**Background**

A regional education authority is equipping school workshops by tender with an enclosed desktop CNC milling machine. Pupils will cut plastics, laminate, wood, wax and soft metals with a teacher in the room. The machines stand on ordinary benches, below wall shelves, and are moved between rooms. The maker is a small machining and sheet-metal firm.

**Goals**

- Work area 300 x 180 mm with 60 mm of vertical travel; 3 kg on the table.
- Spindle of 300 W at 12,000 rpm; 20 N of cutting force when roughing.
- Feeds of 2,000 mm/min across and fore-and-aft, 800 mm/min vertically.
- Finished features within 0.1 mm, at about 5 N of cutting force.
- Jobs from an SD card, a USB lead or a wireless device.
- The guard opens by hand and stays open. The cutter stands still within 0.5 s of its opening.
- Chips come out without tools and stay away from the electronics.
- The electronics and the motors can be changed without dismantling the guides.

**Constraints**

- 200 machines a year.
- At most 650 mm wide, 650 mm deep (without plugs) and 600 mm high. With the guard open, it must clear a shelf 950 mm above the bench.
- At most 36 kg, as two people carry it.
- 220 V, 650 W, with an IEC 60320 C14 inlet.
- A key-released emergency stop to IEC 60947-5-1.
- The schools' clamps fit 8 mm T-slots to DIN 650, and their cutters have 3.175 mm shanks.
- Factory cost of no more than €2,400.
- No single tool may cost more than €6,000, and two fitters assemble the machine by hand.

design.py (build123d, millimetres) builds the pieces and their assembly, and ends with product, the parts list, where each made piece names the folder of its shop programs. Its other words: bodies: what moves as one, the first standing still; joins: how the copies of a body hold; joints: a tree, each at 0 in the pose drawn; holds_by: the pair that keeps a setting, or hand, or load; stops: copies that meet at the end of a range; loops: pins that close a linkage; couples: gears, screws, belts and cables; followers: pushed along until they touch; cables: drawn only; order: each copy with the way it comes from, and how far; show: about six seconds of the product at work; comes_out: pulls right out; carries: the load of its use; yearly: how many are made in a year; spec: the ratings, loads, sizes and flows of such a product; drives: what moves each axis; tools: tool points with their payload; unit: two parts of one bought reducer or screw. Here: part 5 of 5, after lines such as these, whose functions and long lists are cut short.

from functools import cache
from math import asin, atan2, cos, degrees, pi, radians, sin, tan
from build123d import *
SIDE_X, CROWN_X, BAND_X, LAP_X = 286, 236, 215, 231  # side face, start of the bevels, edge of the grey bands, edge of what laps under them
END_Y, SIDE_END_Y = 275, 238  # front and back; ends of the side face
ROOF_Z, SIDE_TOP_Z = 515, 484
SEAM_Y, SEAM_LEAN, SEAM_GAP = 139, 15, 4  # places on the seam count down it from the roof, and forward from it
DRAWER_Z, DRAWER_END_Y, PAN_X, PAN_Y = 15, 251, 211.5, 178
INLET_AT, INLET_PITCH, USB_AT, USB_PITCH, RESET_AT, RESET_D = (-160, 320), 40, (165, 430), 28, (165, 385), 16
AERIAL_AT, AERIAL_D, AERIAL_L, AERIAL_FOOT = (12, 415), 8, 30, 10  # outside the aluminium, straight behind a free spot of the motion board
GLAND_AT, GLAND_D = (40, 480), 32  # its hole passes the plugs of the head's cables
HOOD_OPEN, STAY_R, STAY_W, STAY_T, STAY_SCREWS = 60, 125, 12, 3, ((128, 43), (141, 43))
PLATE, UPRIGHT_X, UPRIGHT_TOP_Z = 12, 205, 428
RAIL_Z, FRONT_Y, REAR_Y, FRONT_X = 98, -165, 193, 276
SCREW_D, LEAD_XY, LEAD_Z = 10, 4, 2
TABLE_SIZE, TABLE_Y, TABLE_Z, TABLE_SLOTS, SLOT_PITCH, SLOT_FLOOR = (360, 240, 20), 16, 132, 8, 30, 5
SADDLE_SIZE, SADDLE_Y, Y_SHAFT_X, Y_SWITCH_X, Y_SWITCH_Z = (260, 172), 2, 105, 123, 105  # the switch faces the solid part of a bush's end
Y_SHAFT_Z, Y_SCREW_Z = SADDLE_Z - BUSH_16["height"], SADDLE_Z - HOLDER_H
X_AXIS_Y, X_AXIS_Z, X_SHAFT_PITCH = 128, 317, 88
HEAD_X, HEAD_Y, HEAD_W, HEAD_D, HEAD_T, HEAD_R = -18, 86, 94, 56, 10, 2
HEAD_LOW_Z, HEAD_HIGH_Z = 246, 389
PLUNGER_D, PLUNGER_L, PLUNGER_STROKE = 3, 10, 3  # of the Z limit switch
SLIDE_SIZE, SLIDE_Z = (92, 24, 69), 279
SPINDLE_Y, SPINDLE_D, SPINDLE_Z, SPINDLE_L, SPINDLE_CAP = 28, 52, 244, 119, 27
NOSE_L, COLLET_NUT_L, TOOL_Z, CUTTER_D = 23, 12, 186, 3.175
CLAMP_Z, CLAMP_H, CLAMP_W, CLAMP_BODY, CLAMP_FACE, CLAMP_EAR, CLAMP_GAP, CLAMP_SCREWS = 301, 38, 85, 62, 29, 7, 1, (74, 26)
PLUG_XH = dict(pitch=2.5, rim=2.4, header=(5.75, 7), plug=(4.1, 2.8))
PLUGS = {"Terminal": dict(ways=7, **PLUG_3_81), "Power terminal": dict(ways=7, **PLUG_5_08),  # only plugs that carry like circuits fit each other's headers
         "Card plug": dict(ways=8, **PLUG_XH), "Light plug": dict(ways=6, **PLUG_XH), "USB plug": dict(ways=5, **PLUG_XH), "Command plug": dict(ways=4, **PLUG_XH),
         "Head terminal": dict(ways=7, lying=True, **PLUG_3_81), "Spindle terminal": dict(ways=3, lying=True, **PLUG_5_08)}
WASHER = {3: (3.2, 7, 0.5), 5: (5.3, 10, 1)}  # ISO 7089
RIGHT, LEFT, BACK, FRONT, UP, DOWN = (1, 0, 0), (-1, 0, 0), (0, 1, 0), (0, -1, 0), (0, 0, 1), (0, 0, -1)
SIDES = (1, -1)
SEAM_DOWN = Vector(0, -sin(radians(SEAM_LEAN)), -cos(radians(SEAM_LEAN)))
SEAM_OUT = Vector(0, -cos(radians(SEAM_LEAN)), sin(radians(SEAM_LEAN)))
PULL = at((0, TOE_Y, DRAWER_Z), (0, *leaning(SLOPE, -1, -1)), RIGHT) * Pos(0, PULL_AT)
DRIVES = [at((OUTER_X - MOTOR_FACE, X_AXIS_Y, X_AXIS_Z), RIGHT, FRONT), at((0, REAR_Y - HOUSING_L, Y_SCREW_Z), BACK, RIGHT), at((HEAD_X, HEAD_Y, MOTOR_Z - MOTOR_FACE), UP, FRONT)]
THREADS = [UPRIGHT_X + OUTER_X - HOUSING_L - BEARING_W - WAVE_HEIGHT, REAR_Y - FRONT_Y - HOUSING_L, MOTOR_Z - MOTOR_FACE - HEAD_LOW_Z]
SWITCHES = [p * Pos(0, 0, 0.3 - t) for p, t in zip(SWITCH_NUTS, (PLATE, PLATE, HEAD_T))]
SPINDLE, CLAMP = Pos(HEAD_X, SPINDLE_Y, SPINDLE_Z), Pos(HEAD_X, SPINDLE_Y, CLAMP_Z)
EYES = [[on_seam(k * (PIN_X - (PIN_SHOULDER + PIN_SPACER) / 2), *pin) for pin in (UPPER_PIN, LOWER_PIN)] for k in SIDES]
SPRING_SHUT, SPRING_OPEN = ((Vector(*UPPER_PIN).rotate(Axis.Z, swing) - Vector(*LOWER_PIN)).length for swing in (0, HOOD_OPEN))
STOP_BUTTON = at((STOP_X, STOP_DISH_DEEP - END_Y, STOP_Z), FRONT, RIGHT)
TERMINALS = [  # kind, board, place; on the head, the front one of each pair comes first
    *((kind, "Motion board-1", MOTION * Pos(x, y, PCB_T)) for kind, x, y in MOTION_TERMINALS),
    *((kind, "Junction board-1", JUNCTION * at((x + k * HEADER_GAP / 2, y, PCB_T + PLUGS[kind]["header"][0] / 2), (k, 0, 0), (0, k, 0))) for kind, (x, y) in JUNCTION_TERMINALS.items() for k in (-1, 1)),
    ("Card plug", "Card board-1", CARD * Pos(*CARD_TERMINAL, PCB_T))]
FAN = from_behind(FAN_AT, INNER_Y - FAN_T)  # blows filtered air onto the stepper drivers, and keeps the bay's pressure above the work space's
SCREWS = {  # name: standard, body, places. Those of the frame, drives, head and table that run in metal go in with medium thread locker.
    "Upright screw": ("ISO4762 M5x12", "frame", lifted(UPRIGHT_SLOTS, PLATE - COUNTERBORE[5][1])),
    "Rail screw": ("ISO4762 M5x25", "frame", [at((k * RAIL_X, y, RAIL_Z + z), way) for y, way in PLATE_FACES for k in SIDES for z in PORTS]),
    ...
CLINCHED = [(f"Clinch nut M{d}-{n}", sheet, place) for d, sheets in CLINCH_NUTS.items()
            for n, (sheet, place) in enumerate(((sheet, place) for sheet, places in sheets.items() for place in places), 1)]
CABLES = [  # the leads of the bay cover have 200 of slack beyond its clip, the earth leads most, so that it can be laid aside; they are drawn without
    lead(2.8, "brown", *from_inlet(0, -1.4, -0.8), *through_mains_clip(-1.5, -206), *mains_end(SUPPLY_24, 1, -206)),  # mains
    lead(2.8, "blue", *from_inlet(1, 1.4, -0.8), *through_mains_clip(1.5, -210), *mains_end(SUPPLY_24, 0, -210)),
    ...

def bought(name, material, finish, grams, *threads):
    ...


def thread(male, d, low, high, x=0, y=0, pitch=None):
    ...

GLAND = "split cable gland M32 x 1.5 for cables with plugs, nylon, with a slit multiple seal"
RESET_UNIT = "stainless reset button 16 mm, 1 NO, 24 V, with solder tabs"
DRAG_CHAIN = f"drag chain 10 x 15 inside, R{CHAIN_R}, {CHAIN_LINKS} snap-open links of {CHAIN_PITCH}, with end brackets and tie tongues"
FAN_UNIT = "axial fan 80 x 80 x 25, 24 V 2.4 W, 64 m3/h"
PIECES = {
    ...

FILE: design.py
    "Safety relay": bought("safety relay 24 V for two circuits of two channels, monitored reset, 2 NO 6 A, 1 NO 12 A at 48 V DC delayed 0.5 s, two signal contacts", "PA6", "yellow plastic", 230),
    "Earth bar": bought("earth terminal bar, 10 ways, 4 mm2, tinned, with two screw lugs", "brass", "tin", 40),
    "Terminal": bought("pluggable terminal block 3.81 mm, 7 ways, 8 A, upright header and plug", "PA6", "#4f9a5a plastic", 7),
    "Head terminal": bought("pluggable terminal block 3.81 mm, 7 ways, 8 A, lying header and plug", "PA6", "#4f9a5a plastic", 7),
    "Power terminal": bought("pluggable terminal block 5.08 mm, 7 ways, 12 A, upright header and plug", "PA6", "#4f9a5a plastic", 14),
    "Spindle terminal": bought("pluggable terminal block 5.08 mm, 3 ways, 12 A, lying header and plug", "PA6", "#4f9a5a plastic", 6),
    **{name: bought(f"JST XH header and crimp plug, {sizes['ways']} ways, 3 A", "PA6", "white plastic", 1) for name, sizes in PLUGS.items() if sizes["pitch"] == PLUG_XH["pitch"]},
    "Stepper driver": bought("DRV8825 stepper driver carrier with heat sink, 2.2 A in forced air, on socket strips", "FR4", "aluminium", 6),
    "Inlet boot": bought("push-on insulating boot for a C14 inlet with switch, 27 x 47", "rubber", "black rubber", 12),
    "Reset button": bought(RESET_UNIT, "stainless steel 304", "stainless steel", 16, thread(True, RESET_D, -15, 0, pitch=1)),
    "Reset button nut": bought(RESET_UNIT, "brass", "nickel", 2.4, thread(False, RESET_D, 0, 3, pitch=1)),
    "Aerial": bought("screw-mount stub aerial 2.4 GHz, 10 x 30, M8 x 1, with lead", "PA6", "black plastic", 6, thread(True, AERIAL_D, -AERIAL_FOOT, 0)),
    "Aerial nut": {"bought": "ISO4035 M8x1"},
    "Mains inlet": bought("IEC appliance inlet with switch and fuse, C14, 10 A, screwed, fuse T 6.3 A", "PA6 V0", "black plastic", 30),
    "USB socket": bought("USB type B panel socket, two M3 inserts", "PVC", "black plastic", 14, *(thread(False, 3, 0, -8, k * USB_PITCH / 2) for k in SIDES)),
    "Fan frame": bought(FAN_UNIT, "PBT-GF30", "black plastic", 44),
    "Fan rotor": bought(FAN_UNIT, "PBT-GF30", "black plastic", 30),
    "Fan filter": bought("fan filter 80 mm with snap-on grille and felt mat", "ABS", "black plastic", 22),
    "Cable gland": bought(GLAND, "PA6", "black plastic", 34, thread(True, GLAND_D, -9, 0, pitch=1.5)),
    "Gland nut": bought(GLAND, "PA6", "black plastic", 3, thread(False, GLAND_D, 0, 6, pitch=1.5)),
    "Grommet": {**bought("slit rubber grommet for a 20 mm hole, bore 8, 1.5 mm panel", "rubber", "black rubber", 2.4), "flexible": True},
    "Drag chain": bought(DRAG_CHAIN, "PA6-GF30", "black plastic", 58),
    "Drag chain end": bought(DRAG_CHAIN, "PA6-GF30", "black plastic", 3),
    "Cable tie": {**bought("cable tie 2.5 x 100, nylon, 80 N", "PA6", "black plastic", 0.3), "flexible": True},
    "Cable clip": bought("nylon P-clip 10 mm, 10 wide, M4, black", "PA6", "black plastic", 0.85),
    "Small cable clip": bought("nylon P-clip 5 mm, 10 wide, M4, black", "PA6", "black plastic", 0.6),
    "Mains clip": bought("nylon P-clip 6 mm, 10 wide, M4, black", "PA6", "black plastic", 0.65),
    "Cable saddle": bought("self-adhesive cable clip 20 x 20 with a latching band", "PA6", "black plastic", 1.2),
    "Light strip": bought("self-adhesive RGB LED strip 24 V 3 W, 200 x 10", "silicone", "white plastic", 8),
    "Ring terminal": bought("ring terminal M4, 2.5 mm2", "copper", "tin", 1),
    "Slot nut": bought("sliding T-slot nut M5 for 20 mm profile, slot 6", "mild steel S235", "zinc steel", 3, thread(False, 5, -0.8, -5.6)),
    "Earth stud": {"bought": "STUD M4x12"},
    "Fixing stud": {"bought": "STUD M4x15"},
    "Serrated washer": bought("serrated lock washer M4, DIN 6798 A", "spring steel", "zinc steel", 0.15),
    "Nut M4": {"bought": "ISO10511 M4"},
    **{f"Washer M{d}": {"bought": f"ISO7089 M{d}"} for d in WASHER},
    "Stay stop nut": {"bought": "ISO10511 M4"},
    "Clinch nut M4": {"bought": "CLINCH M4"},
    "Clinch nut M3": {"bought": "CLINCH M3"},
    "Standoff": {"bought": "STANDOFF M3x8"},
    **{name: {"bought": standard} for name, (standard, _, _) in SCREWS.items()}}
for dark in ("Wall screw", "Cheek screw", "Washer M5", "Jamb block screw", "Upright screw", "Bow screw", "Link screw", "Deck screw", "Bevel screw"):
    PIECES[dark]["finish"] = "blackened steel"


# ================================================================ order of assembly
def copies(name, *numbers):
    return [f"{name}-{n}" for n in numbers]


def upto(first, last):
    return range(first, last + 1)


def screws_of(body):
    return [f"{name}-{n}" for name, (_, owner, places) in SCREWS.items() if owner == body for n in upto(1, len(places))]


def put(names, way=None, travel=40):
    step = {"put": [names] if isinstance(names, str) else names}
    return {**step, "from": list(way), "travel": travel} if way else step


def by_way(places, travel):
    """Steps for these copies, one for each way that they point."""
    ways = {}
    for name, place in places.items():
        ways.setdefault(tuple(round(v, 6) + 0 for v in Plane(place).z_dir), []).append(name)
    return [put(names, way, travel) for way, names in ways.items()]


def fasten(name, *numbers):
    standard, _, places = SCREWS[name]
    return by_way({f"{name}-{n}": places[n - 1] for n in numbers or upto(1, len(places))}, float(standard.split("x")[1]) + 8)


def clinched(name):
    """A sheet and the nuts that are pressed into it."""
    return [put(name), *by_way({nut: place for nut, sheet, place in CLINCHED if sheet == name}, 10)]


def unit(name, way, travel, *steps):
    """A group that is built on the bench, and the step that brings it in."""
    return [{"group": name, "steps": list(steps)}, put("@" + name, way, travel)]


def bearing(n, name="Bearing"):
    return [f"{name} inner ring-{n}", f"{name} outer ring-{n}"]


def screw_unit(n, axis, toward_motor, way):
    return unit(f"{axis} screw with bearings", way, THREADS[n - 1] + 30, put(f"{axis} lead screw-1"),
                *(put(bearing(k, "Thrust bearing"), toward_motor) for k in (2 * n - 1, 2 * n)), put(f"Bearing nut-{n}", toward_motor))


def drive_steps(n, axis, outward, inward):
    four = upto(4 * n - 3, 4 * n)
    return [put(f"Bearing housing-{n}", inward), put(f"Shim ring-{n}", inward), *screw_unit(n, axis, outward, inward), put(f"Bearing retainer-{n}", inward, THREADS[n - 1] + 20), *fasten("Housing screw", *four),
            put(f"Coupling-{n}", outward), put([f"Stepper body-{n}", f"Stepper shaft-{n}"], outward), *fasten("Motor screw", *four), *fasten(f"{axis} set screw")]


def side_frame(n, upright_name, outward):
    """Upright and rail stand on their back ends on a surface plate while their screws are tightened."""
    slots = copies("Slot nut", *upto(6 * n - 5, 6 * n), *upto(4 * n + 9, 4 * n + 12), 2 * n + 31, 2 * n + 32)
    return [put(upright_name), *unit(f"rail {n}", outward, 40, put(f"Base rail-{n}"), put(slots, BACK, 380)), *fasten("Upright screw", *upto(6 * n - 5, 6 * n)),
            put(f"Jamb bar-{n}", outward), *fasten("Bar screw", 2 * n - 1, 2 * n)]


def side_covers(n, side, outward, inward):
    pair = (2 * n - 1, 2 * n)
    swung_in = {**put(f"Hood stay-{n}", SEAM_OUT), "turn": {"at": [0, SEAM_Y, ROOF_Z], "axis": LEFT, "angle": HOOD_OPEN + 12}}
    return [*unit(f"{side} jamb", SEAM_OUT, 200, put(f"Jamb {side}-1"), put(f"Spring foot-{n}", SEAM_OUT), *fasten("Spring foot screw", *pair),
                  swung_in, *fasten("Stay stop screw", n), put(f"Stay stop nut-{n}", outward), put(f"Spring bracket-{n}", outward), *fasten("Stay screw", *pair),
                  put(copies("Pin spacer", *pair), inward, 60), put([f"Gas spring tube-{n}", f"Gas spring rod-{n}"], inward, 60), put(copies("Shoulder screw", *pair), inward, 70)),
            *fasten("Jamb screw", *upto(7 * n - 6, 7 * n)), put(f"Stop block-{n}", -SEAM_OUT, 160), *fasten("Stop block screw", *pair), put(f"Sill-{n}", (0, -1, 1), 80),
            *unit(f"{side} rear panel", outward, 90, put(f"Rear panel {side}-1"), put(copies("Cover block", 2 * n + 1, 2 * n + 2), inward, 80)), *fasten("Jamb block screw", *pair)]


def earth_point(n, stud, head_side, nut_side):
    return [put(stud, head_side), *(put(f"{name}-{n}", nut_side) for name in ("Serrated washer", "Ring terminal", "Nut M4"))]


def on_stud(n, name, head_side, nut_side):
    return [put(f"Fixing stud-{n}", head_side), put(name, nut_side), put(f"Nut M4-{3 + n}", nut_side)]


def soldered_to(board):
    kinds = [kind for kind, _, _ in TERMINALS]
    return [f"{kind}-{kinds[:n].count(kind)}" for n, (kind, owner, _) in enumerate(TERMINALS, 1) if owner == board]


def hood_side(n, side, outward, inward, *more):
    return unit(f"{side} hood side", outward, 60, put(f"Hood frame {side}-1"),
                *unit(f"{side} window strip", inward, 80, put(f"Window strip {side}-1"), put(copies("Glazing tape", *upto(4 * n - 3, 4 * n)), outward)),
                put(f"Side window-{n}", outward), put(f"Cover block-{8 + n}", BACK), *more)


ORDER = [
    *side_frame(1, "Upright right-1", RIGHT), *drive_steps(1, "X", RIGHT, LEFT), put(copies("X shaft", 1, 2), LEFT), *fasten("X shaft screw", 1, 2),
    *unit("head", LEFT, 300, put("Carriage plate-1"), put(copies("Dowel", 1, 2), UP), put(copies("Dowel", 3, 4), DOWN),
          *unit("X nut", BACK, 40, put("Nut holder-1"), put("X lead nut-1", RIGHT), *fasten("X nut screw")), *fasten("X holder screw"),
          put(copies("X bush", *upto(1, 4)), BACK), *fasten("X bush screw"),
          put("Top plate-1", UP), *fasten("Edge screw", 1, 2), put(copies("Z shaft", 1, 2), DOWN), *fasten("Z shaft screw", 1, 2),
          put(["Limit switch body-1", "Limit switch plunger-1"], UP), put("Switch nut-3", UP),
          *screw_unit(3, "Z", UP, UP), put("Shim ring-3", UP), put("Bearing cap-1", UP), *fasten("Z retainer screw"),
          put("Coupling-3", UP), put("Motor spacer-1", UP, 60), put(["Stepper body-3", "Stepper shaft-3"], UP), *fasten("Z motor screw"), *fasten("Z set screw"),
          *unit("Z slide", DOWN, 130, put("Z slide-1"), put(copies("Z bush", 1, 2), DOWN), put(copies("Z bush", 3, 4), UP), put("Z lead nut-1", UP), *fasten("Z nut screw"),
                put("Spindle cradle-1", FRONT), *fasten("Cradle screw")),
          put(bearing(3), DOWN), *unit("bottom plate", DOWN, 40, put("Bottom plate-1"), put("Wave washer-3", UP)), *fasten("Edge screw", 3, 4), *fasten("Z shaft screw", 3, 4),
          put(copies("Board spacer", 1, 2, 3), RIGHT),
          *unit("junction board", RIGHT, 40, put("Junction board-1"), put(soldered_to("Junction board-1"), RIGHT)), *fasten("Junction board screw"),
          *unit("chain carrier", BACK, 40, *clinched("Chain carrier-1")), *fasten("Carrier screw, thread lock")),
    *unit("inner wall", BACK, 120, *clinched("Inner wall-1"), put("Light strip-1", DOWN), put("Drawer catch-1", DOWN), *fasten("Catch screw"),
          put("Cable gland-1", BACK), put("Gland nut-1", FRONT), put("Grommet-1", BACK), *earth_point(3, "Wall earth screw-1", FRONT, BACK),
          *(step for n in (1, 2)
            for step in unit(f"beam {n}", BACK, 120, put(f"Gantry beam-{n}"), put(copies("Slot nut", *upto(4 * n + 17, 4 * n + 20), 2 * n + 27, 2 * n + 28), RIGHT, 420),
                             *fasten("Bay plate screw", 2 * n - 1, 2 * n), put(copies("Bay spacer", 2 * n - 1, 2 * n), BACK))),
          put(copies("Washer M5", *upto(1, 5)), FRONT), *fasten("Wall screw", *upto(1, 5)),
          *unit("chain tray", FRONT, 60, *clinched("Chain tray-1")), *fasten("Wall screw", 6, 7, 8), put("Cable clip-1", FRONT), *fasten("Clip screw", 1),
          *unit("drag chain", FRONT, 60, put(["Drag chain-1", "Drag chain end-1"]), {**put(copies("Cable tie", 1, 2)), "in_place": "tied"}), *fasten("Fixed end screw")),
    {**put(copies("Moving end screw", 1, 2)), "path": [[0, 0, -30], [70, 0, 0], [0, -350, 0]]},
    *unit("left side frame", LEFT, 40, *side_frame(2, "Upright left-1", LEFT), put("Home switch-1", LEFT), put("Switch nut-1", LEFT),
          put("Serrated washer-4", LEFT), put("Ring terminal-4", LEFT), *fasten("Earth screw")),
    *fasten("Beam screw"), *fasten("Cheek screw"), *fasten("X shaft screw", 3, 4), put(bearing(1), LEFT), put("Wave washer-1", LEFT), put("Bearing retainer-3", LEFT), *fasten("End cap screw"),
    *unit("Y axis", DOWN, 120, put("Rear plate-1"), put("Home switch-2", BACK), put("Switch nut-2", BACK), *drive_steps(2, "Y", BACK, FRONT), put(copies("Y shaft", 1, 2), FRONT),
          *unit("saddle", FRONT, 280, put("Saddle-1"), put(copies("Y bush", *upto(1, 4)), DOWN), *fasten("Y bush screw"),
                *unit("Y nut", DOWN, 40, put("Nut holder-2"), put("Y lead nut-1", BACK), *fasten("Y nut screw")), *fasten("Y holder screw")),
          put(bearing(2), FRONT), *unit("front plate", FRONT, 40, put("Front plate-1"), put("Wave washer-2", BACK)), *fasten("Y shaft screw"),
          put("Table-1", UP), *fasten("Table screw"), put("Spoilboard-1", UP), put("Fence-1", UP)),
    *fasten("Rail screw"), *fasten("Squaring screw"), put("Cable clip-2", RIGHT), put("Small cable clip-1", LEFT), *fasten("Clip screw", 2, 3), put("Wall lid-1", BACK), *fasten("Lid screw"),
    *unit("pan", DOWN, 90, *clinched("Bottom pan-1"), put(copies("Drawer rail", 1, 2), UP), *fasten("Drawer rail screw"), put("Drawer switch-1", RIGHT), *fasten("Drawer switch screw")),
    put(copies("Foot", *upto(1, 4)), DOWN, 90), *fasten("Foot screw"), put(copies("Foot pad", *upto(1, 4)), DOWN),
    *(step for n in (1, 2) for step in unit(f"grip {n}", DOWN, 90, *clinched(f"Grip bracket-{n}"))), *fasten("Grip screw"),
    *unit("spindle", FRONT, 80, put(["Spindle body-1", "Spindle shaft-1"]), put("Collet-1", DOWN), put("Collet nut-1", DOWN), put("Cutter-1", DOWN)),
    put("Spindle cap-1", FRONT), *fasten("Clamp screw"),
    *unit("back shell", BACK, 160, *clinched("Back shell-1"), *earth_point(2, "Earth stud-2", BACK, FRONT)), *fasten("Shell screw"),
    *(step for n, side, outward, inward in ((1, "right", RIGHT, LEFT), (2, "left", LEFT, RIGHT))
      for step in unit(f"{side} base side", outward, 90, put(f"Base side {side}-1"), put(f"Cover block-{n}", inward, 80))),
    *fasten("Base block screw"), *fasten("Bevel screw"),
    *unit("fascia", FRONT, 60, put("Fascia-1"),  # a gauge card through the slot holds the card reader while its cement sets
          *unit("card reader", BACK, 110, put("Card board-1"), put(soldered_to("Card board-1"), UP), put(copies("Cover block", 7, 8), DOWN), *fasten("Card board screw")),
          put(["Stop button body-1", "Stop button head-1", "Stop button lock-1"], FRONT), put("Stop button nut-1", BACK), put("Stop button contacts-1", BACK),
          put("Hood switch-1", BACK, 70), *fasten("Hood switch screw"),
          *(step for n in (1, 2) for step in unit(f"fascia bracket {n}", BACK, 110, *clinched(f"Fascia bracket-{n}"), put(f"Tape pad-{n}", FRONT))),
          *unit("fascia shelf", (0, 4, -1), 60, *clinched("Fascia shelf-1")), *fasten("Deck screw")),
    *fasten("Fascia screw"), *side_covers(1, "right", RIGHT, LEFT), *side_covers(2, "left", LEFT, RIGHT), *fasten("Panel screw"),
    *unit("bow", -SEAM_DOWN, 220, put("Hood bow-1"), put(copies("Bow link", 1, 2), BACK), *fasten("Link screw")), *fasten("Bow screw"),
    *unit("electronics", BACK, 100, *clinched("Bay plate-1"), put(copies("Standoff", *upto(1, 6)), FRONT), *on_stud(2, "Mains clip-2", FRONT, BACK),
          put(["Spindle supply-1", "Motion supply-1", "Spindle driver-1", "Safety relay-1", "Earth bar-1"], BACK), put(copies("Washer M3", *upto(1, 8)), FRONT),
          *fasten("Spindle supply screw"), *fasten("Motion supply screw"), *fasten("Lug screw"),
          *unit("motion board", BACK, 40, put("Motion board-1"), put([*soldered_to("Motion board-1"), *copies("Stepper driver", 1, 2, 3)], BACK)), *fasten("Motion board screw")),
    put(copies("Bay plate nut", *upto(1, 4)), BACK, 100), put(copies("Cable saddle", 1, 2, 3), (0, 1, 1), 80),
    *unit("bay cover", BACK, 60, *clinched("Bay cover-1"), *earth_point(1, "Earth stud-1", BACK, FRONT), *on_stud(1, "Mains clip-1", BACK, FRONT),
          put("Mains inlet-1", BACK), *fasten("Inlet screw"), put("Inlet boot-1", FRONT), put("USB socket-1", FRONT), *fasten("Socket screw"), put("Reset button-1", BACK), put("Reset button nut-1", FRONT), put("Aerial-1", BACK), put("Aerial nut-1", FRONT),
          put(["Fan frame-1", "Fan rotor-1"], FRONT), put("Fan filter-1", BACK), *fasten("Fan screw"), put(copies("Nut M4", *upto(7, 10)), FRONT)),
    put("Motor cover-1", BACK), *fasten("Hatch screw"),
    *unit("hood", (0, -1, 2), 500, put("Hood pane-1"), put("Hinge bar-1", DOWN), *(put([f"Hinge fixed leaf-{n}", f"Hinge moving leaf-{n}"], UP) for n in (1, 2)), *fasten("Hood hinge screw"),
          *hood_side(1, "right", RIGHT, LEFT, put("Cover block-11", BACK), put("Hood magnet-1", DOWN), *fasten("Magnet screw")), *hood_side(2, "left", LEFT, RIGHT), put(copies("Bumper", 1, 2), DOWN)),
    *fasten("Roof hinge screw"), *fasten("Link hinge screw"), *fasten("Window screw"),
    *unit("drawer", FRONT, 550, put("Chip drawer-1"), put("Drawer pull-1", Plane(PULL).z_dir), put("Catch strike-1", BACK), *on_stud(3, "Drawer magnet-1", RIGHT, LEFT))]

# ================================================================ the product
TRAVEL = {"x": [HEAD_W / 2 - UPRIGHT_X - HEAD_X, UPRIGHT_X - HEAD_W / 2 - HEAD_X],
          "y": [FRONT_Y + SADDLE_SIZE[1] / 2 - SADDLE_Y, REAR_Y - SADDLE_SIZE[1] / 2 - SADDLE_Y],
          "z": [HEAD_LOW_Z - SLIDE_Z, HEAD_HIGH_Z - SLIDE_SIZE[2] - SLIDE_Z]}
product = {
    "name": "Enclosed desktop CNC milling machine",
    "yearly": 200,
    "pieces": PIECES,
    "bodies": {
        "frame": ["Upright right-1"],
        "table": ["Saddle-1", "Table-1", "Spoilboard-1", "Fence-1", "Nut holder-2", "Y lead nut-1", *copies("Y bush", *upto(1, 4)), *screws_of("table")],
        "carriage": ["Carriage plate-1", "Top plate-1", "Bottom plate-1", "Motor spacer-1", "Stepper body-3", "Nut holder-1", "X lead nut-1", "Bearing cap-1", "Shim ring-3", "Limit switch body-1", "Switch nut-3",
                     "Junction board-1", *copies("X bush", *upto(1, 4)), *copies("Z shaft", 1, 2), *copies("Dowel", *upto(1, 4)), *copies("Thrust bearing outer ring", 5, 6), "Bearing outer ring-3",
                     *copies("Board spacer", 1, 2, 3), *soldered_to("Junction board-1"), "Wave washer-3", "Chain carrier-1", "Drag chain end-1",
                     *(nut for nut, sheet, _ in CLINCHED if sheet == "Chain carrier-1"), *screws_of("carriage")],
        "slide": ["Z slide-1", "Z lead nut-1", "Spindle cradle-1", "Spindle cap-1", "Spindle body-1", *copies("Z bush", *upto(1, 4)), *screws_of("slide")],
        "spindle": ["Spindle shaft-1", "Collet-1", "Collet nut-1", "Cutter-1"],
        **{f"{axis} screw": [f"{axis.upper()} lead screw-1", f"Stepper shaft-{n}", f"Coupling-{n}", f"Bearing nut-{n}", f"Bearing inner ring-{n}",
                             *copies("Thrust bearing inner ring", 2 * n - 1, 2 * n), *screws_of(f"{axis} screw")]
           for n, axis in enumerate("xyz", 1)},
        "hood": ["Hood pane-1", "Hood frame right-1", "Hood frame left-1", "Window strip right-1", "Window strip left-1", "Hinge bar-1", "Hood bow-1", "Hood magnet-1", *copies("Cover block", 9, 10, 11), *copies("Glazing tape", *upto(1, 8)),
                 *(f"{name}-{n}" for name in ("Side window", "Hinge moving leaf", "Bow link", "Spring bracket", "Hood stay", "Stay stop nut", "Bumper") for n in (1, 2)), *copies("Shoulder screw", 1, 3), *copies("Pin spacer", 1, 3), *screws_of("hood")],
        **{f"spring {part} {n}": [f"Gas spring {part}-{n}"] for n in (1, 2) for part in ("rod", "tube")},
        "drawer": ["Chip drawer-1", "Drawer pull-1", "Catch strike-1", "Drawer magnet-1", "Fixing stud-3", "Nut M4-6"],
        "stop button": ["Stop button head-1", "Stop button lock-1"],
        "limit switch": ["Limit switch plunger-1"],
        "fan": ["Fan rotor-1"]},

    "joins": [
        *([nut, sheet, "press"] for nut, sheet, _ in CLINCHED),
        *([name, "Bay plate-1", "press"] for name in copies("Standoff", *upto(1, 6))),
        *([f"Earth stud-{n}", sheet, "press"] for n, sheet in enumerate(("Bay cover-1", "Back shell-1"), 1)),
        *([f"Fixing stud-{n}", sheet, "press"] for n, sheet in enumerate(("Bay cover-1", "Bay plate-1", "Chip drawer-1"), 1)),
        *([name, "Carriage plate-1", "press"] for name in copies("Dowel", *upto(1, 4))),
        ["Inlet boot-1", "Mains inlet-1", "press"], ["Drawer pull-1", "Chip drawer-1", "snap"], *([name, "Drag chain-1", "tie"] for name in copies("Cable tie", 1, 2)),
        *([name, "Z slide-1", "glue"] for name in copies("Z bush", *upto(1, 4))),  # retaining compound
        *([f"Bearing inner ring-{n}", f"{axis} lead screw-1", "press"] for n, axis in enumerate("XYZ", 1)),
        *([f"Foot pad-{n}", f"Foot-{n}", "glue"] for n in upto(1, 4)),
        # Bonded in jigs from the covers' moulded faces: plastic to plastic with gap-filling methacrylate, strips and brackets with foam tape, which takes up their different expansion.
        *([a, b, "glue"] for n, side in ((1, "right"), (2, "left")) for a, b in (
            (f"Hood frame {side}-1", "Hood pane-1"), *((tape, f"Window strip {side}-1") for tape in copies("Glazing tape", *upto(4 * n - 3, 4 * n))),
            *((tape, f"Hood frame {side}-1") for tape in copies("Glazing tape", 4 * n - 3, 4 * n - 2)), *((tape, f"Side window-{n}") for tape in copies("Glazing tape", 4 * n - 1, 4 * n)),
            (f"Sill-{n}", f"Base side {side}-1"), (f"Tape pad-{n}", f"Fascia bracket-{n}"), (f"Tape pad-{n}", "Fascia-1"), (f"Cover block-{6 + n}", "Fascia-1"),
            (f"Cover block-{8 + n}", f"Hood frame {side}-1"), (f"Bumper-{n}", f"Cover block-{8 + n}"),
            (f"Cover block-{n}", f"Base side {side}-1"), *((block, f"Rear panel {side}-1") for block in copies("Cover block", 2 * n + 1, 2 * n + 2)))),
        ["Cover block-11", "Hood frame right-1", "glue"], ["Catch strike-1", "Chip drawer-1", "glue"],
        *([name, "Inner wall-1", "glue"] for name in ("Light strip-1", *copies("Cable saddle", 1, 2, 3))),
        ["Spoilboard-1", "Table-1", "glue"], ["Fence-1", "Spoilboard-1", "glue"],  # double-sided tape, peeled off when the board is used up
        *([name, board, "solder"] for board in ("Motion board-1", "Junction board-1", "Card board-1") for name in soldered_to(board)),
        *([name, "Motion board-1", "solder"] for name in copies("Stepper driver", 1, 2, 3)),
        ["Cutter-1", "Collet-1", "clamp"]],  # no screw crosses the slits: the nut drives the collet into the spindle's taper
    "joints": [
        {"name": "x", "type": "slide", "on": "frame", "moves": "carriage", "at": [HEAD_X, X_AXIS_Y, X_AXIS_Z], "axis": RIGHT, "range": TRAVEL["x"]},
        {"name": "y", "type": "slide", "on": "frame", "moves": "table", "at": [0, SADDLE_Y, Y_SHAFT_Z], "axis": BACK, "range": TRAVEL["y"]},
        {"name": "z", "type": "slide", "on": "carriage", "moves": "slide", "at": [HEAD_X, HEAD_Y, CLAMP_Z], "axis": UP, "range": TRAVEL["z"]},  # at the bottom the cutter is 2 deep in the spoilboard, and 1 above the table
        {"name": "spindle", "type": "hinge", "on": "slide", "moves": "spindle", "at": SPINDLE.position, "axis": DOWN},
        *({"name": f"{axis} screw", "type": "hinge", "on": carrier, "moves": f"{axis} screw", "at": place.position, "axis": Plane(place).z_dir}
          for axis, carrier, place in zip("xyz", ("frame", "frame", "carriage"), DRIVES)),
        {"name": "hood", "type": "hinge", "on": "frame", "moves": "hood", "at": [0, SEAM_Y, ROOF_Z], "axis": LEFT, "range": [0, HOOD_OPEN], "holds_by": ["Gas spring tube-1", "Gas spring rod-1"]},
        *(joint for n, (upper, lower) in enumerate(EYES, 1) for joint in (
            {"name": f"spring swing {n}", "type": "hinge", "on": "frame", "moves": f"spring rod {n}", "at": lower, "axis": RIGHT},
            {"name": f"spring stroke {n}", "type": "slide", "on": f"spring rod {n}", "moves": f"spring tube {n}", "at": upper, "axis": (upper - lower).normalized(), "range": [0, SPRING_OPEN - SPRING_SHUT]})),
        {"name": "drawer", "type": "slide", "on": "frame", "moves": "drawer", "at": [0, 0, DRAWER_Z], "axis": FRONT, "range": [0, DRAWER_END_Y + END_Y], "comes_out": True,
         "holds_by": ["Catch strike-1", "Drawer catch-1"]},
        {"name": "stop button", "type": "slide", "on": "frame", "moves": "stop button", "at": STOP_BUTTON.position, "axis": BACK, "range": [0, 5], "holds_by": ["Stop button head-1", "Stop button body-1"]},
        {"name": "limit switch", "type": "slide", "on": "carriage", "moves": "limit switch", "at": SWITCHES[2].position, "axis": UP, "range": [0, PLUNGER_STROKE]},
        {"name": "fan", "type": "hinge", "on": "frame", "moves": "fan", "at": FAN.position, "axis": BACK}],
    "loops": [{"between": [f"spring tube {n}", "hood"], "at": upper, "axis": RIGHT} for n, (upper, _) in enumerate(EYES, 1)],
    "followers": [{"joint": "limit switch", "between": ["Limit switch plunger-1", "Z slide-1"], "toward": -1}],
    "stops": [
        {"joint": "x", "at": TRAVEL["x"][0], "between": ["X bush-1", "Upright left-1"]}, {"joint": "x", "at": TRAVEL["x"][1], "between": ["X bush-3", "Upright right-1"]},
        {"joint": "y", "at": TRAVEL["y"][0], "between": ["Y bush-1", "Front plate-1"]}, {"joint": "y", "at": TRAVEL["y"][1], "between": ["Y bush-2", "Rear plate-1"]},
        {"joint": "z", "at": TRAVEL["z"][0], "between": ["Z slide-1", "Bottom plate-1"]}, {"joint": "z", "at": TRAVEL["z"][1], "between": ["Z slide-1", "Top plate-1"]},
        {"joint": "hood", "at": 0, "between": ["Bumper-1", "Fascia-1"]}, {"joint": "hood", "at": HOOD_OPEN, "between": ["Stay stop screw-1", "Stop block-1"]},
        {"joint": "drawer", "at": 0, "between": ["Catch strike-1", "Drawer catch-1"]}],
    "couples": [{"follows": f"{axis} screw", "drive": axis, "ratio": -360 / lead_mm, "between": [f"{axis.upper()} lead screw-1", f"{axis.upper()} lead nut-1"], "unit": True}
                for axis, lead_mm in zip("xyz", (LEAD_XY, LEAD_XY, LEAD_Z))],
    # Microstepped at 2 A peak, a motor gives 0.39 N m. Peak thrust is this through the screw, at 35% efficiency on X and Y and 25% on Z; half of it is rated.
    # The Z screw locks itself. At 80% for motor and driver the spindle draws 7.9 A at its rated torque and 9.8 A at its peak; the driver's limit is set to 10 A.
    "drives": [
        {"joint": "x", "by": ["Stepper body-1", "Stepper shaft-1"], "rated": 105, "peak": 210, "speed": 33},
        {"joint": "y", "by": ["Stepper body-2", "Stepper shaft-2"], "rated": 105, "peak": 210, "speed": 33},
        {"joint": "z", "by": ["Stepper body-3", "Stepper shaft-3"], "rated": 150, "peak": 300, "speed": 13},
        {"joint": "spindle", "by": ["Spindle body-1", "Spindle shaft-1"], "rated": 0.24, "peak": 0.3, "speed": 72000}],
    "tools": [{"on": "Cutter-1", "at": [HEAD_X, SPINDLE_Y, TOOL_Z], "payload_kg": 2}, {"on": "Table-1", "at": [0, TABLE_Y, TABLE_Z + TABLE_SIZE[2]], "payload_kg": 3}],
    # 220 V, 3.2 A: from the inlet, through its 6.3 A fuse and two-pole switch, to both supplies. Mains keeps to the bay's left end, in two clips, and all its terminals are covered.
    # Earth goes from the inlet to the earth bar, and from there, one lead to a way, to both supplies, their minus poles, the frame, the back shell, the bay cover and the inner wall.
    # 48 V, 10.4 A: spindle supply, the safety relay's delayed contact, spindle driver; a shielded cable takes the three phases by terminals 12 and 11 (12 A) to the spindle.
    # 24 V, 8.4 A: motion supply to terminal 4. It feeds the 3.3 V, 1 A logic rail, the home switches, the relay, and the light strip and fan on terminal 5.
    # 24 V motor rail, 3.5 A: from terminal 4 through the relay's stop contact and back to three DRV8825 drivers, 2 A a phase; their fault outputs halt the job.
    # X motor and switch: terminal 1. Y: terminal 2. Z: terminal 8, by terminals 10 and 9 on the head. Card: 3 to 13. USB, and a spare input for a touch plate: 6. Spindle commands: 7.
    # Terminal 9 lies back to back with 10, so its ways count the other way: the Z switch's contact on 1 and 2, 3 (24 V) free, the Z motor's coils on 4 to 7.
    # Stop circuit: the stop button and the drawer switch in series. It cuts the motor rail and stops the spindle, and only the reset button starts it again.
    # Guard circuit: the hood switch. It stops the spindle alone; the axes hold their place, and the controller allows only a hold-to-run jog at 10 mm/s.
    # Either circuit opens the driver's brake input at once, which stops the spindle in under 0.3 s, and cuts its 48 V after 0.5 s.
    "cables": CABLES,
    "order": ORDER,
    "show": [
        {"move": {"hood": 60, "x": -70, "y": -75, "z": 35}, "seconds": 1.2},
        {"move": {"hood": 0}, "seconds": 0.8},
        {"move": {"x": -25, "y": 55, "z": -30, "spindle": 720}, "light": True, "seconds": 0.8},
        {"move": {"x": 110, "spindle": 2160}, "seconds": 1, "steady": True},
        {"move": {"y": -30, "spindle": 3240}, "seconds": 0.7, "steady": True},
        {"move": {"x": -25, "spindle": 4680}, "seconds": 1, "steady": True},
        {"move": {"z": 35, "spindle": 5040}, "seconds": 0.5},
        {"move": {"x": 160, "y": 100}, "seconds": 0.6},
        {"move": {"drawer": 120}, "seconds": 0.6}],
    "carries": [{"on": ["Table-1"], "newtons": 30}],
    "spec": {"size": [2 * SIDE_X, None, ROOF_Z], "volts": 220, "watts": 650,
             "grams": 33000,
             "loads": [{"on": "Collet nut-1", "newtons": 20, "way": RIGHT}]}}
